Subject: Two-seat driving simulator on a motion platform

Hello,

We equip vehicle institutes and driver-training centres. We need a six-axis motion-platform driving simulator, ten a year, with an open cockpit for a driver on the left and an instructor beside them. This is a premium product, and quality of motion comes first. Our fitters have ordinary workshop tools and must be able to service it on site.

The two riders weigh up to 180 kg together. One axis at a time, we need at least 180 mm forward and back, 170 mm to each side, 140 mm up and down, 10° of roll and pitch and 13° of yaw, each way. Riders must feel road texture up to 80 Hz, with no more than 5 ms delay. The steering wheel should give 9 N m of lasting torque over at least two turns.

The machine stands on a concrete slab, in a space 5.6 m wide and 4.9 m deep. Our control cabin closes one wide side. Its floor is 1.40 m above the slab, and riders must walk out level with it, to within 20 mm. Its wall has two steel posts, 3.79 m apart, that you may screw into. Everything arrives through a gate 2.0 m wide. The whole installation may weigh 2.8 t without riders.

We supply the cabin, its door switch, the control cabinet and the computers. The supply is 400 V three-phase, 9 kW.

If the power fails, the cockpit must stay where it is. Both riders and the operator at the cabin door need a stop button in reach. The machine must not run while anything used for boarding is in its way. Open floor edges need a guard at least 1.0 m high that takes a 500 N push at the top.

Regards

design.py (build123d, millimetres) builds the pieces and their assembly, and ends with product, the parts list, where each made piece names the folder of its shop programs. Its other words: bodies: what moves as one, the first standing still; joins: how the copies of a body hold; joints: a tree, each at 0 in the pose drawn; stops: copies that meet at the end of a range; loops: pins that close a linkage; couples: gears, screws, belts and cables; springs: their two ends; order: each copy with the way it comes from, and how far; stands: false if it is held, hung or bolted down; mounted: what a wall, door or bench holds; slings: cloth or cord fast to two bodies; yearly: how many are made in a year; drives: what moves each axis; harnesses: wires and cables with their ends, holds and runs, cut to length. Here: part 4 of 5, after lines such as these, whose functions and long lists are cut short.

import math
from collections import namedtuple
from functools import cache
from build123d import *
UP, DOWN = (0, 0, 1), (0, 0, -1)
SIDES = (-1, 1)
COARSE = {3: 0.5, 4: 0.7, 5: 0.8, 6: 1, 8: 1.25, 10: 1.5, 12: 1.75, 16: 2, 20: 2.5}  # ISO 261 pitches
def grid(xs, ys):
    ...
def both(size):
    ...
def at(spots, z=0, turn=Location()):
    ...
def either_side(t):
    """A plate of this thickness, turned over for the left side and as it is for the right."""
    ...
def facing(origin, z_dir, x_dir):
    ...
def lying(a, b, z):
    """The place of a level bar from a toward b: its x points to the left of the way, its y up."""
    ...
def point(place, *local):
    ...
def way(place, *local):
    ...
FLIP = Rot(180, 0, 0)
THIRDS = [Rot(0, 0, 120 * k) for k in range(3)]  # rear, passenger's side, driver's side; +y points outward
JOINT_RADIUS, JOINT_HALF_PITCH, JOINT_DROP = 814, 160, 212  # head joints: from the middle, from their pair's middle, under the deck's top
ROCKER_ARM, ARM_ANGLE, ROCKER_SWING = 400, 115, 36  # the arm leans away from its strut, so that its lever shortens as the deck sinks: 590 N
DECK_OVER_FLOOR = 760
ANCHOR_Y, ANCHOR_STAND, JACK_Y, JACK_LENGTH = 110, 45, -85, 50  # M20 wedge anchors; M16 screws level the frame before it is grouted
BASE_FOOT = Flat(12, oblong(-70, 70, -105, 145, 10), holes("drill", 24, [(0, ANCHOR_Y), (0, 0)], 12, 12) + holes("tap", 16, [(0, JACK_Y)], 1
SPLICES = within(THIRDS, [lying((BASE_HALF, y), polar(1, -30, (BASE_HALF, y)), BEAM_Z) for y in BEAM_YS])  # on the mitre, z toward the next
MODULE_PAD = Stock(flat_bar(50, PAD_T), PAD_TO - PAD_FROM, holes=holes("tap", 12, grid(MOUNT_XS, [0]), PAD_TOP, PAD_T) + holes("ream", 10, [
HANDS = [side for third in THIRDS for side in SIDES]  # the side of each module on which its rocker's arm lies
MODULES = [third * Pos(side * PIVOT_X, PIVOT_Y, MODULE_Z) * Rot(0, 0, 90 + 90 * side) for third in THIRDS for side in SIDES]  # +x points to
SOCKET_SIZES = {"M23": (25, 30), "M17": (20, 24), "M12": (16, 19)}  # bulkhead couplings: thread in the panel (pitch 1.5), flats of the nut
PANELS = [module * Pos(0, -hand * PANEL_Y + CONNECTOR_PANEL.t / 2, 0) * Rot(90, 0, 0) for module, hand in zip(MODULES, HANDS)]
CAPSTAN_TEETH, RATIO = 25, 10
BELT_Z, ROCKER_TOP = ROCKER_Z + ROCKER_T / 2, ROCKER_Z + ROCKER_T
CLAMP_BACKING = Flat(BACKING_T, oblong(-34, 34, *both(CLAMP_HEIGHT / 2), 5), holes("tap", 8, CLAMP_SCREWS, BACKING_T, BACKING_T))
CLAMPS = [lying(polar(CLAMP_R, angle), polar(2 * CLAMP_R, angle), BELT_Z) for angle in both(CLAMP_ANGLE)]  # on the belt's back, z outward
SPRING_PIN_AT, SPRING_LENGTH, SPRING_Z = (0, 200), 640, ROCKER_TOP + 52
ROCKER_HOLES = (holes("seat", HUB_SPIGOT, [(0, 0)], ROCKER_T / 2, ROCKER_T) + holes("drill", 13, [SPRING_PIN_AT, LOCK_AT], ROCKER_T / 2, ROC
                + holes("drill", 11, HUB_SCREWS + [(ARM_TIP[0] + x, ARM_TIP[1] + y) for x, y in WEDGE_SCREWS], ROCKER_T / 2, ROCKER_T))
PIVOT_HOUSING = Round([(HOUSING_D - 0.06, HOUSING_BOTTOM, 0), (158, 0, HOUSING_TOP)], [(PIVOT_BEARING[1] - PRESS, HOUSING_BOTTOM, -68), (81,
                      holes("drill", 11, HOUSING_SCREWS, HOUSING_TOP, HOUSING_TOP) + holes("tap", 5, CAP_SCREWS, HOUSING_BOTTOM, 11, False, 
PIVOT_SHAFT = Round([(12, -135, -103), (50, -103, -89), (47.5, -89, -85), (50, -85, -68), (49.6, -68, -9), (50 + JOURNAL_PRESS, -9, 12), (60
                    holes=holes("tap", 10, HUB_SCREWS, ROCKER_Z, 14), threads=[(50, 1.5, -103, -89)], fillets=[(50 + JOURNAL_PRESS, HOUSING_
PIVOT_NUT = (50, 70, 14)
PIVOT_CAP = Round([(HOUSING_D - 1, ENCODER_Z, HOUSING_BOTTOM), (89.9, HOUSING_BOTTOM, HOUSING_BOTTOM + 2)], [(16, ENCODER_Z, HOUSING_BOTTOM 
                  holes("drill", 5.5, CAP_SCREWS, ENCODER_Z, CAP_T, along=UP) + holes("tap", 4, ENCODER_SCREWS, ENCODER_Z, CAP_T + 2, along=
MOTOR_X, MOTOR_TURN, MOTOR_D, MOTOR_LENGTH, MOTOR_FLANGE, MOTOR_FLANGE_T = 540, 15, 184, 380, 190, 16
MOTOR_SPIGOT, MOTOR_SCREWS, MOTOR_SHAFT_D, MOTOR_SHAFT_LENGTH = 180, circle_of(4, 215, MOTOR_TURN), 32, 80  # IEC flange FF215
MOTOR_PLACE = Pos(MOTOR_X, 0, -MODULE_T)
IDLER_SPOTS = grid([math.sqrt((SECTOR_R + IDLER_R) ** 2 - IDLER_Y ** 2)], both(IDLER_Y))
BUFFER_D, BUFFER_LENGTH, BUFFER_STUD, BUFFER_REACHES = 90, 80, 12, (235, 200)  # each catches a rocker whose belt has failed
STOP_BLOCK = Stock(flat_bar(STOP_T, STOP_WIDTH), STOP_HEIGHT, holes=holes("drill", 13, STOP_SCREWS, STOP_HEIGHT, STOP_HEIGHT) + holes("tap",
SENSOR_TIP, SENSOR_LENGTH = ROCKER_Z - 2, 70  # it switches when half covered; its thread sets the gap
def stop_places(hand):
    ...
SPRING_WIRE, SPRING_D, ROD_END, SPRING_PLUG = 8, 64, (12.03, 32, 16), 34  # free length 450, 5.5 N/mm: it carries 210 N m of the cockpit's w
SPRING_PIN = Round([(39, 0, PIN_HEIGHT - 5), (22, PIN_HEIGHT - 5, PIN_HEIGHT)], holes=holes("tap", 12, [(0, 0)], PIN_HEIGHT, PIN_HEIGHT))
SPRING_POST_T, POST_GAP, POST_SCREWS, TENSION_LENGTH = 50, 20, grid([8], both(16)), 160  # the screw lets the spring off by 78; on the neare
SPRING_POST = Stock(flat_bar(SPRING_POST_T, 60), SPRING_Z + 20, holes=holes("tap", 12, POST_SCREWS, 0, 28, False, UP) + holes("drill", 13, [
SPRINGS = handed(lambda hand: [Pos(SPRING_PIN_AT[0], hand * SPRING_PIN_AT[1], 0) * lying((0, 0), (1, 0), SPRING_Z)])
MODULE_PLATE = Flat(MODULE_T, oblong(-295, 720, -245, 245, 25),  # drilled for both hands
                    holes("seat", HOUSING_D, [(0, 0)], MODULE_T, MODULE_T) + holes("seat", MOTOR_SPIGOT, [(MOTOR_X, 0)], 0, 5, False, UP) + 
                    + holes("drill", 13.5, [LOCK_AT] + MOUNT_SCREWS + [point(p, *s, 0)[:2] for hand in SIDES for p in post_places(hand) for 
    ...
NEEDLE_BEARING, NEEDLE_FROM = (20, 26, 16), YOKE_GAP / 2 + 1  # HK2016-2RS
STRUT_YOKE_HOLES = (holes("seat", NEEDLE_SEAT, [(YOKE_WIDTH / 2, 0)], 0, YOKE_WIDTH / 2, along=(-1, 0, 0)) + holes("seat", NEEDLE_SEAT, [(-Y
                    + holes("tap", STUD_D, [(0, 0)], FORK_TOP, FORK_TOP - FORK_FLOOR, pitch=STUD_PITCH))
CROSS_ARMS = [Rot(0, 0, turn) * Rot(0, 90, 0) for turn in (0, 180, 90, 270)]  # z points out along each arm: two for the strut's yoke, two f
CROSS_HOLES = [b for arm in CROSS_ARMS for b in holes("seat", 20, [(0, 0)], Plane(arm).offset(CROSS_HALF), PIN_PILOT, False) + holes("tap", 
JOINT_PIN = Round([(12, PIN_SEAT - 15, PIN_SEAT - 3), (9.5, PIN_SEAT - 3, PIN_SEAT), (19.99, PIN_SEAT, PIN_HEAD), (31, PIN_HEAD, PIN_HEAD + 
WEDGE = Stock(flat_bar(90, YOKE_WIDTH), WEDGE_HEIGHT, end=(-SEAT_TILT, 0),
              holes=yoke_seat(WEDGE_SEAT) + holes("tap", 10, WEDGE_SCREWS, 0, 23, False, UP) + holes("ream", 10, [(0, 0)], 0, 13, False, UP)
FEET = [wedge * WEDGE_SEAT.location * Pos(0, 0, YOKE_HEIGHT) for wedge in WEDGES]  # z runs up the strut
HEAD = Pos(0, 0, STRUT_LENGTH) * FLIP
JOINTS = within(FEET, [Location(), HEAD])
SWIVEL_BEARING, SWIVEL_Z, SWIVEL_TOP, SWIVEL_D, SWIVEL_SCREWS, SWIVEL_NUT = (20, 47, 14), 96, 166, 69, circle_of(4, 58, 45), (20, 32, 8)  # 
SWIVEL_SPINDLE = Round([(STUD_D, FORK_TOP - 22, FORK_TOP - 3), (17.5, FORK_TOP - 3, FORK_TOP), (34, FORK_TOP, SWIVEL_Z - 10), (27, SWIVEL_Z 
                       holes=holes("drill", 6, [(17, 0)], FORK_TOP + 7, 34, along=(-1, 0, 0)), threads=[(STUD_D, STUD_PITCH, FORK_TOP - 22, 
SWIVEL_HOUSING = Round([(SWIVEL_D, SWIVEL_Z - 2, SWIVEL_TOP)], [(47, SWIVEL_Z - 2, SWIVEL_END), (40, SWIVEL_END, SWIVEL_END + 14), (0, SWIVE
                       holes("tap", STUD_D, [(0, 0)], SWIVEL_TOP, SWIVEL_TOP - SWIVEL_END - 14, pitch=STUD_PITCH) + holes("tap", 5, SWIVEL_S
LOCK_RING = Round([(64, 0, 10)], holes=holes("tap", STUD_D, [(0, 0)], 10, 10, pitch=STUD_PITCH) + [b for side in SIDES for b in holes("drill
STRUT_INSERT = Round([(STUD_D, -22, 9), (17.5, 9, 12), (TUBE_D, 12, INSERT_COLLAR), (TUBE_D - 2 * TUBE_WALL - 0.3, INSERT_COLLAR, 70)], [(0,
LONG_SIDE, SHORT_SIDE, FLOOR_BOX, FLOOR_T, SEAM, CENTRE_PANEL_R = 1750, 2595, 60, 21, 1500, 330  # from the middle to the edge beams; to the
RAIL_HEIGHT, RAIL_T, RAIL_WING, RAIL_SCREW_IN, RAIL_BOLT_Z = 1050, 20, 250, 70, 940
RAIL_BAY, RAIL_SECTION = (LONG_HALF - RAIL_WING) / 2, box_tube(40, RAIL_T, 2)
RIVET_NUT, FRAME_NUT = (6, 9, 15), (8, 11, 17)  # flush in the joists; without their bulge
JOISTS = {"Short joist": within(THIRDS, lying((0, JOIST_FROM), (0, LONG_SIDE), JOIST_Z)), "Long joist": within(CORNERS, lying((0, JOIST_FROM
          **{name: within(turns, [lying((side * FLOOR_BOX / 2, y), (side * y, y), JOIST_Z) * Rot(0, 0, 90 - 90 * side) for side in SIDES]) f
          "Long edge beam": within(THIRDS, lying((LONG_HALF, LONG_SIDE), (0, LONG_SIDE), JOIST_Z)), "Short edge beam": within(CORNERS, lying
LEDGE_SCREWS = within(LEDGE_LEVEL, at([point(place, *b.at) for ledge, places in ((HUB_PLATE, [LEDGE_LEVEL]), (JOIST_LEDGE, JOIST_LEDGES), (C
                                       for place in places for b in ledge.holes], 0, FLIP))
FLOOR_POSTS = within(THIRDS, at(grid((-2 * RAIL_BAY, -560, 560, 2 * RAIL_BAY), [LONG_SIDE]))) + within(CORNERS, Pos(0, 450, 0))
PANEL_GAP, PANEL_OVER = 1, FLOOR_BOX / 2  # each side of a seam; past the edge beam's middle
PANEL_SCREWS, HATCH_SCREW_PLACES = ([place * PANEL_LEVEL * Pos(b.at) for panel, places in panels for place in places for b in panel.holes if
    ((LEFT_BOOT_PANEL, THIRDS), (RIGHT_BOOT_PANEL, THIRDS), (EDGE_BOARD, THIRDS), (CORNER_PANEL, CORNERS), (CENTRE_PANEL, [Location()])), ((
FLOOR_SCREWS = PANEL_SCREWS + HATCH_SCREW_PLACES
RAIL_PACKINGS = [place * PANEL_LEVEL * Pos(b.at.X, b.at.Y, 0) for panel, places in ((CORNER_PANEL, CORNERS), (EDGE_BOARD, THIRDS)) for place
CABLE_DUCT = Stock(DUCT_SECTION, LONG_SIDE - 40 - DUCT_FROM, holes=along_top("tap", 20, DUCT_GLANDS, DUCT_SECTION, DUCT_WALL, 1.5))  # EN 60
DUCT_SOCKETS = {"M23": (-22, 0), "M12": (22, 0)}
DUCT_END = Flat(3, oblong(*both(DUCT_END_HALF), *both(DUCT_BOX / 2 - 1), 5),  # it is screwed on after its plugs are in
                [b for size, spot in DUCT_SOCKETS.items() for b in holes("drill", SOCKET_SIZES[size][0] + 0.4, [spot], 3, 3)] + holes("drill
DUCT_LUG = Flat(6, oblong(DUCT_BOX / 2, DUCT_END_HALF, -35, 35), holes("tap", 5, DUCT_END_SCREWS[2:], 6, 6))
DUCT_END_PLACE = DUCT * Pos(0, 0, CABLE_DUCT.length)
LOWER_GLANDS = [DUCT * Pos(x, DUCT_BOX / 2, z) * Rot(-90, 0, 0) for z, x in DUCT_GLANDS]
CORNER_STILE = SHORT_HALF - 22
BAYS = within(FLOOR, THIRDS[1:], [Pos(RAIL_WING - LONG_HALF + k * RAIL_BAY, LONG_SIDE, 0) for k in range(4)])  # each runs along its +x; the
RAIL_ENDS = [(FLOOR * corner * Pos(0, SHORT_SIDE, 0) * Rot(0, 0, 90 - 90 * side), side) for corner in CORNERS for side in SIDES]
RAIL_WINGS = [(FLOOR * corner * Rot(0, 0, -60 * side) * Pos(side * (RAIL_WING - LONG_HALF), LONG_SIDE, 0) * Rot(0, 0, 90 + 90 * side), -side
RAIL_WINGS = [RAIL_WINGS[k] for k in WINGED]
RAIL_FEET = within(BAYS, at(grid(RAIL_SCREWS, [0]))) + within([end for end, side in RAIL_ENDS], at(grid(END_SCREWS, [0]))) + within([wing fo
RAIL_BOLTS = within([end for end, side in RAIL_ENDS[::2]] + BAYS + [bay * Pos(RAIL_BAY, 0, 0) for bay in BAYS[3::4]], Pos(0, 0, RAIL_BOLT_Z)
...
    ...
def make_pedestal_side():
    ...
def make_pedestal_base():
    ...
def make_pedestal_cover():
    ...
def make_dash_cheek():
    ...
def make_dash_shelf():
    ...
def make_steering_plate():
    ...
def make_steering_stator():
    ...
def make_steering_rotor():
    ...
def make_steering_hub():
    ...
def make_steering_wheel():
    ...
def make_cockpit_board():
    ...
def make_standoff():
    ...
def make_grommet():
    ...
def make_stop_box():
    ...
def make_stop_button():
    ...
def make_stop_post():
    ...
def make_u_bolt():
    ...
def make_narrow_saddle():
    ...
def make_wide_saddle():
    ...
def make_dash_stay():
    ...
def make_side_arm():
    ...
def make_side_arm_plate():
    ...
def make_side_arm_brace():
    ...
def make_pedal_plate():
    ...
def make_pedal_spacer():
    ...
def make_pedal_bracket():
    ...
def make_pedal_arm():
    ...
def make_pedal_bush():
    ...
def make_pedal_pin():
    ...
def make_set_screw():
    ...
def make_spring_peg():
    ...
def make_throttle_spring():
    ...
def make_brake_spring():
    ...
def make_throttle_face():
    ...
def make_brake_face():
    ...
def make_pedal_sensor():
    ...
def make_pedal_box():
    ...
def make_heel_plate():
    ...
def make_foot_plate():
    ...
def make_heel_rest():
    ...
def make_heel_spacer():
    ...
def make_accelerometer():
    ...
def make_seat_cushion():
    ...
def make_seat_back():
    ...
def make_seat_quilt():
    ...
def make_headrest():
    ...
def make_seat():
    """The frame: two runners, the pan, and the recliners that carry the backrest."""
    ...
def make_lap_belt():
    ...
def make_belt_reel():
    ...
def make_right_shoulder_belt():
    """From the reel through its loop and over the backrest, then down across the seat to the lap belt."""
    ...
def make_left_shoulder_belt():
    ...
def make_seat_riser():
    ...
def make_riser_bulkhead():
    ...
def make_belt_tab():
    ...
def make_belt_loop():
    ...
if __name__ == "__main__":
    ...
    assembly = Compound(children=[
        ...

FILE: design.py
        DUCT_END_PLACE * Pos(*DUCT_SOCKETS["M23"]) * make_bulkhead_socket("M23", DUCT_END.t),  # Steering socket-1
        DUCT_END_PLACE * Pos(*DUCT_SOCKETS["M23"], DUCT_END.t) * make_nut(*SOCKET_SIZES["M23"], 4),  # Power socket nut-7
        DUCT_END_PLACE * Pos(*DUCT_SOCKETS["M12"]) * make_bulkhead_socket("M12", DUCT_END.t),  # Signal socket-19
        DUCT_END_PLACE * Pos(*DUCT_SOCKETS["M12"], DUCT_END.t) * make_nut(*SOCKET_SIZES["M12"], 4),  # Signal socket nut-19
        *copies(make_gland(), LOWER_GLANDS),  # Cable gland
        *copies(make_stile(), BAYS, [stile_at(RAIL_T / 2), stile_at(RAIL_BAY - RAIL_T / 2)]),  # Stile
        *copies(make_stile(), [end for end, side in RAIL_ENDS], [stile_at(RAIL_T / 2), stile_at(CORNER_STILE)]),  # Stile
        *copies(make_stile(), [wing for wing, side in RAIL_WINGS], stile_at(RAIL_T / 2)),  # Stile
        *copies(make_top_rail(), BAYS, rail_at(RAIL_HEIGHT - RAIL_T / 2)),  # Top rail
        *copies(make_mid_rail(), BAYS, rail_at(RAIL_HEIGHT / 2, RAIL_T)),  # Mid rail
        *copies(make_bottom_rail(), BAYS, rail_at(RAIL_T / 2)),  # Bottom rail
        *copies(make_end_top_rail(), mitred_rails(RAIL_ENDS, RAIL_HEIGHT - RAIL_T / 2)),  # End top rail
        *copies(make_end_mid_rail(), [end for end, side in RAIL_ENDS], rail_at(RAIL_HEIGHT / 2, RAIL_T)),  # End mid rail
        *copies(make_end_bottom_rail(), mitred_rails(RAIL_ENDS, RAIL_T / 2)),  # End bottom rail
        *copies(make_wing_top_rail(), mitred_rails(RAIL_WINGS, RAIL_HEIGHT - RAIL_T / 2)),  # Wing top rail
        *copies(make_wing_bottom_rail(), mitred_rails(RAIL_WINGS, RAIL_T / 2)),  # Wing bottom rail
        *copies(make_railing_keeper(), RAIL_FEET, lying((0, -FLOOR_BOX / 2), (0, 0), -FLOOR_T - FLOOR_BOX - RAIL_T / 2)),  # Railing keeper
        *copies(make_cap_screw(10, 120), RAIL_FEET, Pos(0, 0, RAIL_T)),  # Railing screw
        *copies(make_button_screw(10, 50), RAIL_BOLTS, Pos(0, 0, -RAIL_T) * FLIP),  # Railing bolt
        *copies(make_nut(10, dome=True), RAIL_BOLTS, Pos(0, 0, RAIL_T)),  # Railing nut

        *copies(make_wall_block(), WALL_BLOCKS),  # Wall block
        *copies(make_button_screw(10, 40), WALL_BLOCKS, END_STILE.location * Pos(0, 0, RAIL_T)),  # Wall block bolt
        *copies(make_cap_screw(8, 30), WALL_BLOCKS, at(grid(WALL_SCREW_XS, [PANEL_OVER - WALL_FOOT]), WALL_BLOCK_T / 2, Rot(90, 0, 0))),  # Wall screw
        STEPS * lying((REST_REACH, KNOB_Y), (0, KNOB_Y), DECK_OVER_FLOOR - REST_SECTION["h"] / 2) * make_step_rest(),  # Step rest-1
        STEPS * Pos(-REST_PROP, KNOB_Y, 0) * make_step_prop(),  # Step prop-1
        *copies(make_ring(*FRAME_NUT), STEPS, at(grid(KNOB_XS, [KNOB_Y]), DECK_OVER_FLOOR - FRAME_NUT[2])),  # Frame rivet nut
        STEPS_SENSOR * make_ring(0, 12, SENSOR_LENGTH),  # Steps sensor-1
        STEPS * Pos(REST_SENSOR, KNOB_Y, STEP_PROP.length - 4) * make_nut(12, 17, 4),  # Sensor nut-13
        *copies(make_step_stringer(), STEP_SIDES, UP_STRINGER),  # Step stringer
        *copies(make_stringer_plug(), STEP_SIDES, [Location(), Pos(0, on_stringer(GUARD_Z - STEP_PAD)[0], GUARD_Z) * FLIP]),  # Stringer plug
        *copies(make_step_stay(), STEP_SIDES, Pos(0, *STEP_STAY_FOOT) * Rot(STEP_STAY_LEAN, 0, 0)),  # Step stay
        *copies(make_step_tread(), STEPS, [Pos(0, *on_stringer(k * STEP_RISE)) * Rot(180, 0, 90) for k in (1, 2, 3)]),  # Step tread
        STEPS * Pos(0, (LANDING_FROM + LANDING_TO) / 2, LANDING_Z) * FLIP * make_step_landing(),  # Step landing-1
        STEPS * Pos(0, 0, DECK_OVER_FLOOR) * make_step_nose(),  # Step nose-1
        *copies(make_star_knob(), STEPS, at(grid(KNOB_XS, [KNOB_Y]), DECK_OVER_FLOOR + NOSE_T)),  # Star knob
        *copies(make_step_handrail(), HANDRAILS),  # Step handrail
        *copies(make_handrail_plug(), HANDRAILS, at(STEP_HANDRAIL.corners[::3], 0, Rot(90, 0, 0))),  # Handrail plug
        *copies(make_step_link(), STEPS, at(grid((-STEP_SIDE - STEP_LINK.t, STEP_SIDE), [0])), SIDE_VIEW),  # Step link
        *copies(make_button_screw(6, 50), HANDRAIL_BOLT_PLACES, Pos(0, 0, HANDRAIL_D)),  # Handrail bolt
        *copies(make_button_screw(6, 35), LINK_BOLT_PLACES, Pos(0, 0, STEP_LINK.t)),  # Link bolt
        *copies(make_nut(6, dome=True), HANDRAIL_BOLT_PLACES + LINK_BOLT_PLACES, Pos(0, 0, -STEP_SECTION["w"]) * FLIP),  # Step nut
        DECK * Pos(0, 0, -SKIN_T) * make_front_skin(),  # Front skin-1
        DECK * Pos(0, 0, -SKIN_T) * make_rear_skin(),  # Rear skin-1
        DECK * Pos(0, 0, -DECK_T) * make_front_underskin(),  # Front underskin-1
        DECK * Pos(0, 0, -DECK_T) * make_rear_underskin(),  # Rear underskin-1
        *copies(make_front_rim(), rim_places(0, [1])),  # Front rim
        *copies(make_corner_rim(), rim_places(1)),  # Corner rim
        *copies(make_shoulder_rim(), rim_places(2)),  # Shoulder rim
        *copies(make_waist_rim(), rim_places(3)),  # Waist rim
        *copies(make_side_rim(), rim_places(4)),  # Side rim
        *copies(make_rear_rim(), rim_places(5, [1])),  # Rear rim
        rib_place(0) * make_front_rib(),  # Front rib-1
        rib_place(1) * make_middle_rib(),  # Middle rib-1
        rib_place(2) * make_rear_rib(),  # Rear rib-1
        *copies(make_front_stringer(), DECK, [lying((x, DECK_FRONT + RIM_W), (x, 0), CORE_Z) for x in both(STRINGER_X)]),  # Front stringer
        *copies(make_deck_stringer(), DECK, [lying((x, y - RIM_W / 2), (x, DECK_FRONT), CORE_Z) for y in RISER_YS for x in both(STRINGER_X)]),  # Deck stringer
        *copies(make_deck_block(), DECK, THIRDS, lying((-BLOCK_HALF, JOINT_RADIUS), (0, JOINT_RADIUS), CORE_Z)),  # Deck block
        *copies(make_corner_web(), DECK, THIRDS[1:], OUTWARD_WEBS),  # Corner web
        *copies(make_outer_web(), DECK, OUTWARD_WEBS),  # Outer web
        *copies(make_inner_web(), DECK, [lying((x, BLOCK_IN), (x, 0), CORE_Z) for x in WEB_XS]),  # Inner web
        *copies(make_short_web(), DECK, SHORT_WEBS),  # Short web
        *copies(make_long_web(), DECK, LONG_WEBS),  # Long web
        *copies(make_deck_insert(), DECK, at(INSERT_SCREWS, -SKIN_T - CORE_T)),  # Deck insert
        *copies(make_seat_anchor(), DECK, at(RISER_SCREWS, -SKIN_T - CORE_T)),  # Seat anchor
        STRIP_PLACE * make_edge_strip(),  # Edge strip-1
        *copies(make_button_screw(5, 8), STRIP_PLACE, [Pos(b.at) for b in EDGE_STRIP.holes]),  # Strip screw
        DECK * Pos(0, BELLY_Y, -DECK_T - BOND_LINE) * FLIP * make_belly(),  # Belly-1
        *copies(make_twin_bracket(), THIRDS, BRACKET_PLACE),  # Twin bracket
        *copies(make_cap_screw(10, 120), DECK, THIRDS, Pos(0, JOINT_RADIUS, 0), at(BRACKET_SCREWS, -DECK_T - BRACKET_H, FLIP)),  # Bracket screw
        *copies(make_ring(0, 10, 24), DECK, THIRDS, Pos(0, JOINT_RADIUS, 0), at(BRACKET_DOWELS, -DECK_T - 12)),  # Bracket dowel
        *copies(make_gland(), UPPER_GLANDS),  # Cable gland
        *copies(make_nut(20, 24, 4), UPPER_GLANDS, Pos(0, 0, -UNDER_T) * FLIP),  # Gland nut
        DECK * HOOP_PLACE * make_front_hoop(),  # Front hoop-1
        *copies(make_knee_post(), DECK, POSTS, SIDE_VIEW),  # Knee post
        *copies(make_post_thigh(), DECK, POSTS, POST_THIGH_PLACE),  # Post thigh
        *copies(make_hoop_shoe(), DECK, [LEFT_SHOE_PLACE, RIGHT_SHOE_PLACE]),  # Hoop shoe
        *copies(make_post_shoe(), DECK, POSTS, POST_SHOE_PLACE),  # Post shoe
        *copies(make_back_post(), DECK, POSTS, BACK_POST_PLACE),  # Back post
        *copies(make_crossbar(), DECK, POSTS[:2], CROSSBAR_PLACE),  # Crossbar
        DECK * LEFT_DIAGONAL_PLACE * make_left_diagonal(),  # Left diagonal-1
        DECK * RIGHT_DIAGONAL_PLACE * make_right_diagonal(),  # Right diagonal-1
        DECK * LEFT_SIDE_BRACE_PLACE * make_left_side_brace(),  # Left side brace-1
        DECK * RIGHT_SIDE_BRACE_PLACE * make_right_side_brace(),  # Right side brace-1
        DECK * LEFT_KNEE_BRACE_PLACE * make_left_knee_brace(),  # Left knee brace-1
        DECK * RIGHT_KNEE_BRACE_PLACE * make_right_knee_brace(),  # Right knee brace-1
        *copies(make_frame_plate(), DECK, POST_FEET + REAR_FEET),  # Frame plate
        *copies(make_corner_plate(), DECK, MIRRORED),  # Corner plate
        *copies(make_hoop_plate(), DECK, MIRRORED),  # Hoop plate
        DECK * Pos(0, REAR_Y, 0) * Rot(90, 0, 0) * make_rear_hoop(),  # Rear hoop-1
        *copies(make_rear_stay(), DECK, [LEFT_STAY_PLACE, RIGHT_STAY_PLACE]),  # Rear stay
        *copies(make_rear_brace(), DECK, [LEFT_REAR_BRACE_PLACE, RIGHT_REAR_BRACE_PLACE]),  # Rear brace
        *copies(make_belt_tab(), DECK, Pos(0, GUIDE_FROM + SADDLE_T, 0) * Rot(90, 0, 0), either_side(SADDLE_T)),  # Belt tab
        *copies(make_belt_loop(), DECK, Pos(0, GUIDE_FROM, GUIDE_Z), either_side(0)),  # Belt loop
        *copies(make_button_screw(8, 25), DECK, at(FOOT_SCREWS, FOOT_T)),  # Frame screw
        DECK * make_pedestal_base(),  # Pedestal base-1
        *copies(make_pedestal_side(), PEDESTAL_SIDES),  # Pedestal side
        *copies(make_button_screw(8, 25), DECK, at(PEDESTAL_SCREWS, PEDESTAL_FOOT.t)),  # Pedestal screw
        DASH_PLACE * make_dash_plate(),  # Dash plate-1
        DECK * Pos(CHEEK_X - DASH_T / 2, 0, 0) * SIDE_VIEW * make_dash_cheek(),  # Dash cheek-1
        DECK * Pos(0, 0, SHELF_Z - DASH_T / 2) * make_dash_shelf(),  # Dash shelf-1
        *copies(make_button_screw(5, 20), DASH_PLACE, at(DASH_SCREWS, DASH_T) + at(grid(STAY_XS, [HOOP_TOP.Z]), 0, FLIP)),  # Dash screw
        *copies(make_button_screw(5, 10), DASH_PLACE, at(SPARE_SCREWS, DASH_T)),  # Blanking screw
        COVER_PLACE * make_pedestal_cover(),  # Pedestal cover-1
        *copies(make_button_screw(5, 10), COVER_PLACE, at(grid(PEDESTAL_XS, COVER_ZS), 0, FLIP)),  # Cover screw
        DECK * COLUMN * make_steering_plate(),  # Steering plate-1
        *copies(make_button_screw(5, 20), DECK, COLUMN, at(MOTOR_PLATE_SCREWS, DASH_T)),  # Steering plate screw
        DECK * COLUMN * make_steering_stator(),  # Steering stator-1
        DECK * COLUMN * make_steering_rotor(),  # Steering rotor-1
        *copies(make_button_screw(8, 25), DECK, COLUMN, at(WHEEL_MOTOR_SCREWS, DASH_T)),  # Steering motor screw
        DECK * COLUMN * Pos(WHEEL_KEY_FLOOR, 0, 20) * make_key(*WHEEL_KEY),  # Steering key-1
        DECK * COLUMN * make_steering_hub(),  # Steering hub-1
        DECK * COLUMN * Pos(0, 0, WHEEL_SHAFT[1] + 1) * make_ring(8.4, 32, 2.5),  # Hub washer-1
        DECK * COLUMN * Pos(0, 0, WHEEL_SHAFT[1] + 3.5) * make_button_screw(8, 25),  # Hub screw-1
        DECK * COLUMN * Pos(0, 0, WHEEL_Z) * make_steering_wheel(),  # Steering wheel-1
        *copies(make_cap_screw(5, 16), DECK, COLUMN, at(WHEEL_SCREWS, WHEEL_Z + 5)),  # Steering wheel screw
        BOARD_PLACE * make_cockpit_board(),  # Cockpit board-1
        *copies(make_standoff(), BOARD_PLACE, at(BOARD_SCREWS)),  # Standoff
        *copies(make_cap_screw(3, 8), BOARD_PLACE, at(BOARD_SCREWS, BOARD_T)),  # Board screw
        *copies(make_grommet(), GROMMETS),  # Grommet
        RIDERS_STOP * facing((0, STOP_OUT, -STOP_Z / 2), (0, -1, 0), UP) * make_stop_post(),  # Stop post-1
        *copies(make_button_screw(8, 25), DECK, at(STOP_POST_SCREWS, STOP_POST.t)),  # Stop post screw
        RIDERS_STOP * make_stop_box(),  # Emergency stop box-1
        RIDERS_STOP * Pos(0, 0, STOP_BOX[1]) * make_stop_button(),  # Emergency stop button-1
        *copies(make_button_screw(5, 12), RIDERS_STOP, at(STOP_BOX_SCREWS, -STOP_POST.t, FLIP)),  # Stop box screw
        OPERATOR_STOP * make_stop_box(),  # Operator stop box-1
        OPERATOR_STOP * Pos(0, 0, STOP_BOX[1]) * make_stop_button(),  # Operator stop button-1
        *copies(make_u_bolt(), U_BOLTS),  # U-bolt
        *copies(make_nut(8), U_BOLTS, SADDLE_TOP, at(grid([0], both(U_BOLT_HALF)))),  # U-bolt nut
        *copies(make_narrow_saddle(), NARROW_CLAMPS, ON_SADDLE),  # Narrow saddle
        *copies(make_wide_saddle(), DECK, WIDE_CLAMPS, ON_SADDLE),  # Wide saddle
        *copies(make_dash_stay(), NARROW_CLAMPS[:2], SADDLE_TOP),  # Dash stay
        DECK * Pos(0, 0, HOOP_TOP.Z) * make_side_arm(),  # Side arm-1
        PEDESTAL_SIDES[0] * Pos(0, 0, -SADDLE_T) * make_side_arm_plate(),  # Side arm plate-1
        *copies(make_button_screw(6, 16), PEDESTAL_SIDES[0], at(ARM_SCREWS, -SADDLE_T, FLIP)),  # Side arm screw
        DECK * GRAB_BRACE_PLACE * make_side_arm_brace(),  # Side arm brace-1
        DECK * Pos(0, 0, PEDAL_PLATE_Z - PEDAL_PLATE_T) * make_pedal_plate(),  # Pedal plate-1
        *copies(make_pedal_spacer(), DECK, at(PEDAL_PLATE_SCREWS)),  # Pedal spacer
        *copies(make_cap_screw(8, 65), DECK, at(PEDAL_PLATE_SCREWS, PEDAL_PLATE_Z)),  # Pedal plate screw
        *copies(make_pedal_bracket(), PEDALS, Pos(0, BRACKET_MIDDLE, -PIVOT_HEIGHT)),  # Pedal bracket
        *copies(make_spring_peg(), PEDALS, Pos(0, PEDAL_TOE, PEDAL_FLOOR)),  # Spring peg
        *copies(make_cap_screw(8, 55), PEDALS, Pos(0, PEDAL_TOE, PEDAL_FLOOR + PEG_HEIGHT)),  # Peg screw
        *copies(make_button_screw(8, 16), PEDALS, Pos(0, PEDAL_HEEL, PEDAL_FLOOR)),  # Pedal bracket screw
        *copies(make_pedal_bush(), PEDALS, SIDE_VIEW, [FLIP, Location()]),  # Pedal bush
        *copies(make_pedal_arm(), PEDALS, SIDE_VIEW, Pos(0, 0, -PEDAL_T / 2)),  # Pedal arm
        *copies(make_pedal_pin(), PEDALS, SIDE_VIEW, Pos(0, 0, -PEDAL_HALF - 9)),  # Pedal pin
        *copies(make_set_screw(), PEDALS, Pos(0, PEDAL_PIN[0] / 2 + 10, 0) * BACKWARD),  # Pedal set screw
        PEDALS[0] * Pos(0, PEDAL_TOE, PEDAL_FLOOR) * make_throttle_spring(),  # Throttle spring-1
        PEDALS[1] * Pos(0, PEDAL_TOE, PEDAL_FLOOR) * make_brake_spring(),  # Brake spring-1
        PEDALS[0] * FACE_PLACE * make_throttle_face(),  # Throttle face-1
        PEDALS[1] * FACE_PLACE * make_brake_face(),  # Brake face-1
        *copies(make_button_screw(5, 10), PEDALS, FACE_PLACE, at(grid([0], PEDAL_FACE_ZS), 0, FLIP)),  # Face screw
        *copies(make_pedal_sensor(), PEDALS, SENSOR_PLACE),  # Pedal sensor
        *copies(make_ring(10.02, 16, 9), PEDALS, SENSOR_PLACE, Pos(0, 0, 1)),  # Pedal sensor magnet
        *copies(make_cap_screw(3, 8), PEDALS, SENSOR_PLACE, at(SENSOR_EARS, 4)),  # Pedal sensor screw
        PEDAL_BOX_PLACE * make_pedal_box(),  # Pedal amplifier-1
        *copies(make_button_screw(5, 20), PEDAL_BOX_PLACE, at(PEDAL_BOX_SCREWS, -PEDAL_PLATE_T, FLIP)),  # Amplifier screw
        DECK * make_heel_plate(),  # Heel plate-1
        DECK * make_foot_plate(),  # Foot plate-1
        *copies(make_heel_spacer(), DECK, at(HEEL_REST_SCREWS)),  # Heel spacer
        DECK * Pos(0, 0, HEEL_REST_Z - HEEL_REST.t) * make_heel_rest(),  # Heel rest-1
        *copies(make_countersunk_screw(8, 90), DECK, at(HEEL_REST_SCREWS, HEEL_REST_Z)),  # Heel rest screw
        ACCELEROMETER_PLACE * make_accelerometer(),  # Accelerometer-1
        *copies(make_seat_riser(), RISERS),  # Seat riser
        *copies(make_riser_bulkhead(), SEATS, [Pos(0, sum(RISER_YS) / 2 + y + RISER_BULKHEAD.t / 2, 0) * Rot(90, 0, 0) for y in BULKHEAD_YS]),  # Riser bulkhead
        *copies(make_button_screw(8, 25), DECK, at(RISER_SCREWS, SEAT_RISER.t)),  # Riser screw
        *copies(make_seat(), SEATS),  # Seat
        *copies(make_seat_cushion(), SEATS),  # Seat cushion
        *copies(make_seat_back(), SEATS, BACK_PLACE),  # Seat back
        *copies(make_seat_quilt(), SEATS, BACK_PLACE),  # Seat quilt
        *copies(make_headrest(), SEATS, BACK_PLACE),  # Headrest
        *copies(make_lap_belt(), SEATS),  # Lap belt
        *copies(make_belt_reel(), REELS, ON_SADDLE),  # Belt reel
        DECK * make_left_shoulder_belt(),  # Left shoulder belt-1
        DECK * make_right_shoulder_belt(),  # Right shoulder belt-1
        *copies(make_button_screw(8, 20), SEATS, at(SEAT_SCREWS, RISER_HEIGHT - SEAT_RISER.t, FLIP)),  # Seat screw
    ])


# ---- What the pieces are, how they hold together and move, and the order of assembly

# Every metal thread in the drive modules, struts, deck and cockpit is set with medium-strength thread lock, the joint pins too.
STEEL, ALLOY, ALU, HARD_ALU, SHEET_ALU = "mild steel S235", "alloy steel 42CrMo4", "aluminium 6061-T6", "aluminium 7075-T6", "aluminium 5052-H32"
BLACK, GREY, ANODISED = "#17181b paint", "#33353a paint", "#202125 anodised"
pieces, bodies = {}, {"base": []}
joins, joints, stops, loops, couples, springs, slings, drives, order, mounted, harnesses = ([] for _ in range(11))
more = {}


def made(material, finish, *names):
    for name in names:
        pieces[name] = {"folder": name.lower().replace(" ", "_"), "material": material, "finish": finish}


def bought(what, finish, material, grams, *names):
    for name in names:
        pieces[name] = {"bought": what, "finish": finish, "material": material, "grams": round(grams / len(names), 1)}


def standard(sizes):
    pieces.update({name: {"bought": size} for name, size in sizes.items()})


def thread(name, male, d, pitch, start, end):
    pieces[name].setdefault("threads", []).append({"male": male, "d": d, "pitch": pitch, "from": list(start), "to": list(end)})


def threads(tables):
    """Lists the threads that each piece's table of sizes holds."""
    for name, table in tables.items():
        for b in getattr(table, "holes", table):
            if b.kind == "tap":
                thread(name, False, b.d, b.pitch, b.at, b.at + b.along * b.depth)
        for d, pitch, z0, z1 in getattr(table, "threads", ()):
            thread(name, True, d, pitch, (0, 0, z0), (0, 0, z1))


def one(name, k=0):
    return f"{name}-{k + 1}"


def some(name, count, k=0):
    """The k-th set of so many copies."""
    return [one(name, k * count + j) for j in range(count)]


def join(how, first, *others):
    joins.extend([first, other, how] for other in others)


def put(names, source=UP, travel=60):
    return {"put": [names] if isinstance(names, str) else names, "from": list(source), "travel": travel}


def group(name, first, *steps):
    return {"group": name, "steps": [{"put": [first] if isinstance(first, str) else first}, *steps]}


def hinge(name, on, moves, place, axis=UP, **words):
    joints.append({"name": name, "type": "hinge", "on": on, "moves": moves, "at": point(place, 0, 0, 0), "axis": way(place, *axis), **words})


# Base frame, MAG welded
made(STEEL, GREY, "Base beam", "Inner tie", "Outer tie", "Base flange", "Cross member", "Base post", "Base sole", "Module pad", "Connector panel")
bought("wedge anchor M20 x 160 for concrete", "zinc steel", "steel", 110, "Anchor")
thread("Anchor", True, 20, 2.5, (0, 0, 0), (0, 0, ANCHOR_STAND))
bought("M23 bulkhead connector, 8 pins, 630 V, 28 A", "nickel", "brass", 110, "Power socket")
bought("M23 bulkhead connector, 6 pins, 630 V, 28 A", "nickel", "brass", 110, "Steering socket")  # the 48 V inlet takes no motor plug
thread("Steering socket", True, SOCKET_SIZES["M23"][0], 1.5, (0, 0, 0), (0, 0, 12))
bought("M17 bulkhead connector, 12 pins, 60 V", "nickel", "brass", 60, "Feedback socket")
bought("M12 bulkhead connector, A-coded, 30 V, 2 A", "nickel", "brass", 25, "Signal socket")
standard({"Anchor washer": "ISO7089 M20", "Anchor nut": "ISO4032 M20", "Earth stud": "ISO4762 M6x20", "Earth nut": "ISO4032 M6",
          "Flange bolt": "ISO4017 M16x45", "Flange nut": "ISO4032 M16", "Levelling screw": f"ISO4017 M16x{JACK_LENGTH}"})
threads({"Module pad": MODULE_PAD, "Base sole": BASE_FOOT})
for k in range(3):
    beams, steps = some("Base beam", 2, k), []
    for ring, (beam, tie) in enumerate(zip(beams, (one("Inner tie", k), one("Outer tie", k)))):
        near, far = 2 * k + ring, (2 * k + 2) % 6 + ring
        join("weld", beam, tie, one("Base flange", 2 * near), *some("Cross member", 3, k), *some("Base post", 2, near))
        join("weld", tie, one("Base flange", 2 * far + 1))
        steps += [put(tie, UP, 150), put(one("Base flange", 2 * near), way(SPLICES[near], *UP)), put(one("Base flange", 2 * far + 1), way(SPLICES[far], *DOWN))]
    for j, (hand, side) in enumerate(grid(SIDES, SIDES), 4 * k):
        join("weld", one("Module pad", j), beams[side != hand])
        join("weld", one("Base post", j), one("Base sole", j))
    join("weld", beams[1], *some("Connector panel", 2, k))
    order += [group(f"base segment {k + 1}", beams[0], put(some("Cross member", 3, k), UP, 150), put(beams[1], UP, 150), *steps, put(some("Base post", 4, k), DOWN), put(some("Base sole", 4, k), DOWN),
                    put(some("Module pad", 4, k)), put(some("Connector panel", 2, k), DOWN)), put(f"@base segment {k + 1}", UP, 550) if k else {"put": ["@base segment 1"]}]
for k, splice in enumerate(SPLICES):
    order += [{"put": some(name, 4, k), "path": [way(splice, 0, 0, out), way(splice, 700, 0, 0)]} for name, out in (("Flange bolt", -46), ("Flange nut", 25))]
order += [put(some(name, 12)) for name in ("Levelling screw", "Anchor", "Anchor washer", "Anchor nut")]
mounted += some("Anchor", 12) + some("Base sole", 12)
for name, size, count in (("Power socket", "M23", 1), ("Feedback socket", "M17", 1), ("Signal socket", "M12", 3)):
    d = SOCKET_SIZES[size][0]
    bought(f"hex lock nut M{d}x1.5", "nickel", "brass", d / 4, name + " nut")
    thread(name, True, d, 1.5, (0, 0, 0), (0, 0, 12))
    thread(name + " nut", False, d, 1.5, (0, 0, 0), (0, 0, 4))
    for k, panel in enumerate(PANELS):
        order += [put(some(name, count, k), way(panel, *DOWN), 40), put(some(name + " nut", count, k), way(panel, *UP), 30)]
for k, panel in enumerate(PANELS):  # on bare metal; the cabinet's earth leads end here
    order += [put(one("Earth stud", k), way(panel, *DOWN), 30), put(one("Earth nut", k), way(panel, *UP), 30)]

# Drive modules
made(ALU, "aluminium", "Module plate", "Pivot housing", "Pivot cap", "Belt clamp", "Idler", "Bridge pier", "Bridge", "Stop block", "Spring post")
made(STEEL, "zinc steel", "Clamp backing")
made(ALU, ANODISED, "Rocker")
made(ALLOY, "blackened steel", "Pivot shaft", "Capstan", "Capstan washer", "Idler axle", "Spring pin")
MOTOR = "torque servo motor 400 V, 45 N m, 130 N m peak, 300 rpm, with 90 N m spring-applied brake and 23-bit absolute encoder"
bought(MOTOR, BLACK, "steel", 30000, "Motor stator")
bought(MOTOR, "steel", "steel", 12000, "Motor rotor")
bought("angular contact ball bearing 7210, 50 x 90 x 20, shielded", "steel", "steel", 470, "Pivot bearing outer", "Pivot bearing inner")
bought("ball bearing 6010-2Z, 50 x 80 x 16", "steel", "steel", 260, "Support bearing outer", "Support bearing inner")

bought("ball bearing 6005-2Z/C3, 25 x 47 x 12", "steel", "steel", 80, "Idler bearing outer", "Idler bearing inner")
bought("slotted lock nut M50x1.5 with locking screws", "blackened steel", "steel", 200, "Pivot lock nut")
for name, grams in (("Rocker encoder", 200), ("Encoder hub", 14)):
    bought("absolute magnetic encoder 58 mm with its magnet hub, 17 bit BiSS, 5 V", "aluminium", "aluminium", grams, name)
bought("parallel key DIN 6885 B 10 x 8 x 56", "steel", "steel", 35, "Capstan key")
bought("timing belt AT10, 50 wide, open, 1380 long, steel cords", "black rubber", "rubber", 370, "Timing belt")
bought("shaft circlip DIN 471 25 x 1.2", "blackened steel", "spring steel", 2, "Idler circlip")
bought("polyurethane buffer 90 x 80 with M12 stud, solid, 85 Shore A, up to 660 J in 28 mm", "#c89a3c rubber", "rubber", 760, "Buffer")
bought("inductive proximity sensor M12, 4 mm on aluminium (factor 1), PNP NC, 24 V", "nickel", "brass", 30, "Limit sensor")
bought("hex lock nut M12x1", "nickel", "brass", 4, "Sensor nut")
bought("extension spring, wire 8, 64 outside, free length 450, 5.5 N/mm, shot-peened, with screwed-in M12 plugs and a lined rod end", "blackened steel", "spring steel", 4400, "Balance spring")
pieces["Timing belt"]["flexible"] = pieces["Idler circlip"]["flexible"] = True
standard({"Module screw": "ISO4762 M12x45", "Motor screw": "ISO4762 M12x45", "Post screw": "ISO4762 M12x55", "Capstan screw": "ISO4762 M12x35", "Bridge screw": "ISO4762 M12x140",
          "Stop screw": "ISO4762 M12x130", "Pin screw": "ISO4762 M12x80", "Housing screw": "ISO4762 M10x35", "Rocker screw": "ISO4762 M10x70", "Clamp screw": "ISO4762 M8x60",
          "Rod end screw": "ISO4762 M12x35", "Tension screw": f"ISO4017 M12x{TENSION_LENGTH}", "Tension nut": "ISO4032 M12", "Bridge dowel": "ISO2338 10x24",
          "Cap screw": "ISO4762 M5x16", "Encoder screw": "ISO4762 M4x10", "Module dowel": "ISO2338 10x40"})
threads({"Module plate": MODULE_PLATE, "Pivot housing": PIVOT_HOUSING, "Pivot shaft": PIVOT_SHAFT, "Pivot cap": PIVOT_CAP, "Rocker": ROCKER_HOLES, "Clamp backing": CLAMP_BACKING, "Stop block": STOP_BLOCK, "Spring pin": SPRING_PIN, "Spring post": SPRING_POST})
thread("Pivot lock nut", False, 50, 1.5, (0, 0, 0), (0, 0, PIVOT_NUT[2]))
thread("Motor rotor", False, 12, 1.75, (0, 0, MOTOR_SHAFT_LENGTH), (0, 0, MOTOR_SHAFT_LENGTH - 28))
thread("Buffer", True, BUFFER_STUD, COARSE[BUFFER_STUD], (0, 0, 0), (0, 0, -18))
thread("Balance spring", False, 12, 1.75, (0, 0, SPRING_LENGTH), (0, 0, SPRING_LENGTH - SPRING_PLUG))
thread("Limit sensor", True, 12, 1, (0, 0, 0), (0, 0, SENSOR_LENGTH))
thread("Sensor nut", False, 12, 1, (0, 0, 0), (0, 0, 4))
module_steps = []
for k, (module, hand) in enumerate(zip(MODULES, HANDS)):
    rocker, motor = f"rocker {k + 1}", f"motor {k + 1}"
    bodies[rocker] = ([one(name, k) for name in ("Rocker", "Pivot shaft", "Pivot lock nut", "Encoder hub", "Spring pin", "Pin screw", "Rod end screw")] + some("Pivot bearing inner", 2, k)
                      + some("Rocker screw", 8, k) + some("Belt clamp", 2, k) + some("Clamp backing", 2, k) + some("Clamp screw", 8, k))
    bodies[motor] = [one(name, k) for name in ("Motor rotor", "Capstan", "Capstan key", "Capstan washer", "Capstan screw", "Support bearing inner")]
    hinge(rocker, "base", rocker, module, range=list(both(ROCKER_SWING)), after={f"rocker {j + 1}": 0 for j in range(6) if j != k})
    hinge(motor, "base", motor, module * MOTOR_PLACE)
    couples.append({"follows": motor, "drive": rocker, "between": [one("Capstan", k), one("Rocker", k)], "belt": one("Timing belt", k)})
    drives.append({"joint": rocker, "by": [one("Motor stator", k), one("Motor rotor", k)], "rated": 45 * RATIO, "peak": 130 * RATIO, "speed": 115, "brake": True})
    springs.append({"copy": one("Balance spring", k), "from": [rocker, point(SPRINGS[k], 0, 0, 0)], "to": ["base", point(SPRINGS[k], 0, 0, SPRING_LENGTH)]})
    join("press", one("Pivot housing", k), *some("Pivot bearing outer", 2, k))
    join("press", one("Pivot shaft", k), *some("Pivot bearing inner", 2, k))  # the lower ring is a push fit, so that the nut can preload it
    join("press", one("Capstan", k), one("Support bearing inner", k))
    join("press", one("Bridge", k), *some("Bridge dowel", 2, 2 * k + 1))
    join("glue", one("Encoder hub", k), one("Pivot shaft", k))
    upper, lower = ([one("Pivot bearing outer", j), one("Pivot bearing inner", j)] for j in (2 * k, 2 * k + 1))
    steps = [put(one("Pivot housing", k), UP, 130), put(some("Housing screw", 6, k)), put(upper), put(lower, DOWN), put(one("Pivot shaft", k), UP, 170), put(one("Pivot lock nut", k), DOWN),
             put(one("Pivot cap", k), DOWN), put(some("Cap screw", 4, k), DOWN), put([one("Rocker encoder", k), one("Encoder hub", k)], DOWN), put(some("Encoder screw", 2, k), DOWN),
             group(motor, [one("Motor stator", k), one("Motor rotor", k)], put(one("Capstan key", k), way(module, 1, 0, 0), 20), put(one("Capstan", k), UP, 90), put(one("Capstan washer", k), UP, 70), put(one("Capstan screw", k), UP, 90)),
             put("@" + motor, DOWN, 160), put(some("Motor screw", 4, k), DOWN, MOTOR_LENGTH + 40), put(some("Limit sensor", 2, k), DOWN, 70), put(some("Sensor nut", 2, k)),
             group(rocker, one("Rocker", k), put(one("Spring pin", k)), put(one("Pin screw", k), DOWN, 90)), put("@" + rocker), put(some("Rocker screw", 8, k), UP, 80)]
    for j, spot in enumerate(IDLER_SPOTS, 2 * k):
        idler = f"idler {j + 1}"
        bodies[idler] = [one("Idler", j), *some("Idler bearing outer", 2, j)]
        hinge(idler, "base", idler, module * Pos(*spot, BELT_Z))
        join("press", one("Idler", j), *some("Idler bearing outer", 2, j))
        lower, upper = ([one("Idler bearing outer", i), one("Idler bearing inner", i)] for i in (2 * j, 2 * j + 1))
        steps += [group(idler, one("Idler", j), put(upper), put(lower, DOWN), put(one("Idler axle", j), DOWN, 80), put(one("Idler circlip", j), UP, 20)), put("@" + idler, UP, 130)]
    steps += [{"put": [one("Timing belt", k)], "in_place": "threaded"}]
    for j, clamp in enumerate(CLAMPS, 2 * k):
        steps += [put(one("Clamp backing", j), UP, 90), put(one("Belt clamp", j), way(module * clamp, *UP)), put(some("Clamp screw", 4, j), way(module * clamp, *UP), 65)]
    steps += [put(some("Bridge dowel", 2, 2 * k)), put(one("Bridge pier", k)), put(one("Bridge", k)), put([one("Support bearing outer", k), one("Support bearing inner", k)]),
              put(some("Bridge screw", 4, k), UP, 150), put(some("Bridge dowel", 2, 2 * k + 1))]
    for j, place in enumerate(stop_places(hand), 2 * k):
        steps += [group(f"stop {j + 1}", one("Stop block", j), put(one("Buffer", j), way(module * place, -1, 0, 0), 25)), put(f"@stop {j + 1}")]
    steps += [put(some("Stop screw", 4, k), UP, 140), put(one("Spring post", k)), put(some("Post screw", 2, k), DOWN)]
    module_steps.append(steps)

# Struts
made(ALU, ANODISED, "Wedge", "Swivel housing", "Swivel cover")
bought("roll-wrapped carbon-fibre tube 60 x 4, 1326 long, at least 100 GPa lengthwise", "black plastic", "carbon fibre", 1490, "Strut tube")
made(HARD_ALU, ANODISED, "Fixed yoke", "Strut yoke")
made(HARD_ALU, "aluminium", "Lock ring")
made(ALLOY, "blackened steel", "Joint cross", "Swivel spindle", "Strut insert")
made("case-hardening steel 16MnCr5", "steel", "Joint pin")
bought("needle roller bearing HK2016-2RS, 20 x 26 x 16, sealed and greased for life", "steel", "steel", 19, "Needle bearing cup", "Needle bearing needles")
bought("thrust washer 20 x 35 x 1.5, PTFE-faced bronze", "bronze", "bronze", 8, "Thrust washer")
bought("angular contact ball bearing 7204, 20 x 47 x 14, shielded", "steel", "steel", 110, "Swivel bearing outer", "Swivel bearing inner")
bought("slotted lock nut M20x1, self-locking", "blackened steel", "steel", 25, "Swivel lock nut")
standard({"Wedge screw": "ISO4762 M10x80", "Yoke screw": "ISO4762 M8x30", "Swivel screw": "ISO4762 M5x16", "Wedge dowel": "ISO2338 10x24", "Yoke dowel": "ISO2338 10x24"})
threads({"Wedge": WEDGE, "Strut yoke": STRUT_YOKE_HOLES, "Joint cross": CROSS_HOLES, "Joint pin": JOINT_PIN, "Swivel spindle": SWIVEL_SPINDLE, "Swivel housing": SWIVEL_HOUSING, "Lock ring": LOCK_RING, "Strut insert": STRUT_INSERT})
thread("Swivel lock nut", False, 20, 1, (0, 0, 0), (0, 0, SWIVEL_NUT[2]))
STRUT_ARMS, FIXED_ARMS = (0, 1), (2, 3)


def press_needles(j, arms):
    return [put([one("Needle bearing cup", 4 * j + a), one("Needle bearing needles", 4 * j + a)], way(JOINTS[j] * CROSS_ARMS[a], *UP), 25) for a in arms]


def screw_pins(j, arms, open_side):
    return [put([one("Thrust washer", 4 * j + a) for a in arms], way(JOINTS[j], *open_side), 85)] + [put(one("Joint pin", 4 * j + a), way(JOINTS[j] * CROSS_ARMS[a], *UP), 50) for a in arms]


def seat_yoke(j):
    out = way(JOINTS[j], *UP)
    return [put(one("Yoke dowel", j), out, 20), group(f"yoke {j + 1}", one("Fixed yoke", j), *press_needles(j, FIXED_ARMS)), put(f"@yoke {j + 1}", out, 30), put(some("Yoke screw", 4, j), out, 40)]


def fit_cross(j):
    return [*press_needles(j, STRUT_ARMS), put(one("Joint cross", j), way(JOINTS[j], *DOWN)), *screw_pins(j, STRUT_ARMS, DOWN)]


bodies["cockpit"], strut_steps = [], []
for k, foot in enumerate(FEET):
    n, low, high, up, down = k + 1, 2 * k, 2 * k + 1, way(foot, *UP), way(foot, *DOWN)
    bodies[f"rocker {n}"] += [one("Wedge", k), one("Wedge dowel", k), *some("Wedge screw", 4, k)]
    bodies[f"lower fork {n}"] = [one("Swivel spindle", k), one("Swivel lock nut", k), *some("Swivel bearing inner", 2, k)]
    bodies[f"strut {n}"] = [one("Strut tube", k), one("Swivel housing", k), one("Swivel cover", k), *some("Swivel screw", 4, k), *some("Swivel bearing outer", 2, k), *some("Lock ring", 2, k), *some("Strut insert", 2, k)]
    for j, cross, fixed, fork in ((low, f"lower cross {n}", f"rocker {n}", f"lower fork {n}"), (high, f"upper cross {n}", "cockpit", f"strut {n}")):
        bodies[cross] = [one("Joint cross", j), *some("Joint pin", 4, j), *some("Thrust washer", 4, j), *some("Needle bearing needles", 4, j)]
        bodies[fork] += [one("Strut yoke", j), *some("Needle bearing cup", 2, 2 * j)]
        bodies[fixed] += [one("Fixed yoke", j), one("Yoke dowel", j), *some("Yoke screw", 4, j), *some("Needle bearing cup", 2, 2 * j + 1)]
        join("press", one("Strut yoke", j), *some("Needle bearing cup", 2, 2 * j))
        join("press", one("Fixed yoke", j), one("Yoke dowel", j), *some("Needle bearing cup", 2, 2 * j + 1))
    join("press", one("Wedge dowel", k), one("Rocker", k))
    join("press", one("Module plate", k), *some("Module dowel", 2, k), *some("Bridge dowel", 2, 2 * k))
    join("glue", one("Strut tube", k), *some("Strut insert", 2, k))  # structural epoxy over 52 mm
    hinge(f"lower tilt {n}", f"rocker {n}", f"lower cross {n}", foot, (0, 1, 0))
    hinge(f"lower lean {n}", f"lower cross {n}", f"lower fork {n}", foot, (1, 0, 0))
    hinge(f"swivel {n}", f"lower fork {n}", f"strut {n}", foot * Pos(0, 0, SWIVEL_Z + SWIVEL_BEARING[2]))
    hinge(f"upper lean {n}", f"strut {n}", f"upper cross {n}", foot * HEAD, (1, 0, 0))
    if k == 0:
        hinge("upper tilt 1", "upper cross 1", "cockpit", foot * HEAD, (0, 1, 0))
    else:
        loops += [{"between": [f"upper cross {n}", "cockpit"], "at": point(foot * HEAD, 0, y, 0), "axis": way(foot, 0, 1, 0)} for y in both(NEEDLE_FROM + NEEDLE_BEARING[2] / 2)]  # a pin in each ear
    rocker_steps = next(step for step in module_steps[k] if step.get("group") == f"rocker {n}")["steps"]
    rocker_steps += [put(one("Wedge dowel", k), UP, 20), put(one("Wedge", k)), put(some("Wedge screw", 4, k), DOWN, 90), *seat_yoke(low)]
    order += [group(f"module {n}", one("Module plate", k), *module_steps[k]), put(f"@module {n}", UP, 500), put(some("Module screw", 6, k), UP, 50), put(some("Module dowel", 2, k)),
              put(one("Balance spring", k)), put(one("Rod end screw", k)), put(one("Tension nut", k)), put(one("Tension screw", k), way(SPRINGS[k], *UP), TENSION_LENGTH + 10)]  # the spring goes in slack, with the rocker on its buffer, and the screw draws it up
    strut_steps += [group(f"strut {n}", one("Swivel spindle", k), put(one("Swivel cover", k), up),
                          *(put([one("Swivel bearing outer", j), one("Swivel bearing inner", j)], up) for j in (low, high)), put(one("Swivel lock nut", k), up),
                          put(one("Swivel housing", k), up), put(some("Swivel screw", 4, k), down, 18), put(one("Strut yoke", low), down), *fit_cross(low),
                          group(f"tube {n}", one("Strut tube", k), put(one("Strut insert", low), down), put(one("Strut insert", high), up), put(one("Lock ring", low), down), put(one("Lock ring", high), up)),
                          put(f"@tube {n}", up), put(one("Strut yoke", high), up), *fit_cross(high)),
                    put(f"@strut {n}", up, 100), *screw_pins(low, FIXED_ARMS, (-1, 0, 0))]

# Raised floor
FLOOR_BLACK = "#26282d paint"
made(STEEL, GREY, "Long edge beam", "Short edge beam", "Short joist", "Long joist", "Cross joist", "Trimmer", "Joist plate", "Joist ledge", "Cross ledge", "Corner ledge", "Hatch ledge", "Floor post", "Floor sole")
made("plywood", FLOOR_BLACK, "Left floor panel", "Right floor panel", "Corner floor panel", "Centre floor panel", "Left hatch", "Right hatch", "Edge board", "Boot ring", "Boot flap")
made("fabric", "#1d1e22 plastic", "Left boot", "Right boot")  # elastane jersey: it stretches by three quarters at the ends of travel
made(ALU, BLACK, "Cable duct", "Duct strap", "Duct nose", "Duct lug", "Duct end")
made(STEEL, "zinc steel", "Rail packing")
bought("rubber band clamp 60 x 10", "#c0281e rubber", "rubber", 6, "Boot band")
bought("round-head wood screw 5 x 20", "blackened steel", "steel", 3, "Duct screw")
bought("cable gland M20x1.5 for 7 to 10 mm", "black plastic", "PA6", 12, "Cable gland")
thread("Duct screw", True, 5, -2.2, (0, 0, 0), (0, 0, -20))
thread("Cable gland", True, 20, 1.5, (0, 0, 0), (0, 0, -8))
threads({"Cable duct": CABLE_DUCT, "Duct lug": DUCT_LUG})
standard({"Ledge screw": "ISO4762 M8x25", "Duct end screw": "ISO7380 M5x10"})
joists = {one(name, k): place.inverse() for name, places in JOISTS.items() for k, place in enumerate(places)}
nuts_in = {name: {joist: [] for joist in joists} for name in ("Rivet nut", "Frame rivet nut")}
for name, (d, outside, length), grams, screws in (("Rivet nut", RIVET_NUT, 3, FLOOR_SCREWS), ("Frame rivet nut", FRAME_NUT, 5, LEDGE_SCREWS)):
    bought(f"countersunk rivet nut M{d}, {outside} x {length}", "zinc steel", "steel", grams, name)
    thread(name, False, d, COARSE[d], (0, 0, 0), (0, 0, length))
    for k, screw in enumerate(screws):
        joist = next(joist for joist, back in joists.items() for x, y, z in [point(back * screw, 0, 0, 0)] if abs(x) < FLOOR_BOX / 2 and z > 0)
        join("crimp", joist, one(name, k))
        nuts_in[name][joist].append(one(name, k))


def floor_frame(title, members, ledges=(), posts=()):
    """Members welded to the first, with ledges and posts under it; the rivet nuts go in after painting."""
    join("weld", members[0], *ledges, *(one("Floor post", j) for j in posts))
    for j in posts:
        join("weld", one("Floor post", j), one("Floor sole", j))
    under = [list(ledges), *([one(name, j) for j in posts] for name in ("Floor post", "Floor sole")), [nut for member in members for nut in nuts_in["Frame rivet nut"][member]]]
    return [group(title, members[0], *(put(member, UP, 80) for member in members[1:]), *(put(names, DOWN) for names in under if names)), put("@" + title, UP, 150)]


for k in range(3):
    order += floor_frame(f"floor side {k + 1}", [one("Long edge beam", k)], some("Joist ledge", 3, k) + some("Corner ledge", 2, k) + some("Hatch ledge", 2, k), range(4 * k, 4 * k + 4))
for k in range(3):
    join("weld", one("Long joist", k), one("Short edge beam", k))
    order += floor_frame(f"floor corner {k + 1}", [one("Long joist", k), one("Short edge beam", k)], [one("Cross ledge", k)], [12 + k])
for k in range(3):
    crosses = [one("Cross joist", 2 * k + 1), one("Cross joist", (2 * k - 2) % 6)]
    for trimmer, cross in zip(some("Trimmer", 2, k), crosses):
        join("weld", trimmer, one("Short joist", k), cross)
    order += floor_frame(f"hatch frame {k + 1}", [one("Short joist", k), *some("Trimmer", 2, k), *crosses])
mounted += some("Floor sole", len(FLOOR_POSTS))  # grouted to the pit's floor
order += [put("Joist plate-1", DOWN), put(some("Ledge screw", len(LEDGE_SCREWS)), DOWN, 30), put(some("Rivet nut", len(FLOOR_SCREWS)), UP, 20)]
for k, hand in enumerate(HANDS):
    panel, boot = (one(("Left " if hand < 0 else "Right ") + name, k // 2) for name in ("floor panel", "boot"))
    join("glue", one("Boot ring", k), panel, boot)
    join("clamp", one("Boot band", k), one("Strut tube", k))
    bodies[f"strut {k + 1}"].append(one("Boot band", k))
    slings.append([boot, "base", f"strut {k + 1}"])
    order += [group(f"floor panel {k + 1}", panel, put(one("Boot ring", k))), put(f"@floor panel {k + 1}")]
    strut_steps += [{"put": [boot], "in_place": "threaded"}, {"put": [one("Boot band", k)], "in_place": "tied"}]
join("weld", "Cable duct-1", "Duct nose-1", *some("Duct lug", 2), *some("Duct strap", 2))
join("glue", "Centre floor panel-1", *some("Boot flap", 6))
for k in range(3):
    join("glue", one("Corner floor panel", k), *some("Rail packing", 12, k))
    join("glue", one("Edge board", k), *some("Rail packing", 2, 18 + k))
order += [put(some("Corner floor panel", 3)), put(some("Edge board", 3)), put(some("Rail packing", len(RAIL_PACKINGS))), put("Centre floor panel-1"), put(some("Boot flap", 6)), put(some("Floor screw", len(PANEL_SCREWS)), UP, 35), *strut_steps]

# Deck: the frame is TIG welded at its upright seams; it and the skins are then etched, primed and bonded with structural epoxy
made(ALU, BLACK, "Front skin", "Rear skin", "Front underskin", "Rear underskin", "Front rim", "Corner rim", "Shoulder rim", "Waist rim", "Side rim", "Rear rim",
     "Front rib", "Middle rib", "Rear rib", "Front stringer", "Deck stringer", "Deck block", "Corner web", "Outer web", "Inner web", "Short web", "Long web")
made(ALU, "aluminium", "Deck insert", "Seat anchor", "Edge strip")
made(ALU, ANODISED, "Twin bracket")
made("ABS", "black plastic", "Belly")
bought("hex lock nut M20x1.5", "nickel", "brass", 5, "Gland nut")
thread("Gland nut", False, 20, 1.5, (0, 0, 0), (0, 0, 4))
standard({"Strip screw": "ISO7380 M5x8", "Bracket screw": "ISO4762 M10x120", "Bracket dowel": "ISO2338 10x24", "Frame screw": "ISO7380 M8x25"})
threads({"Front rim": FRONT_RIM, "Deck block": DECK_BLOCK, "Deck insert": DECK_INSERT, "Seat anchor": SEAT_ANCHOR, "Twin bracket": TWIN_BRACKET})
webs = [some("Outer web", 2) + some("Inner web", 2)] + [[*some("Corner web", 2, k), one("Short web", k), one("Long web", k)] for k in range(2)]
front_core = ["Front rim-1", *some("Corner rim", 2), *some("Front stringer", 2), "Deck block-2", "Deck block-3", *webs[1], *webs[2]]
seam_core = ["Front rib-1", *some("Shoulder rim", 2)]
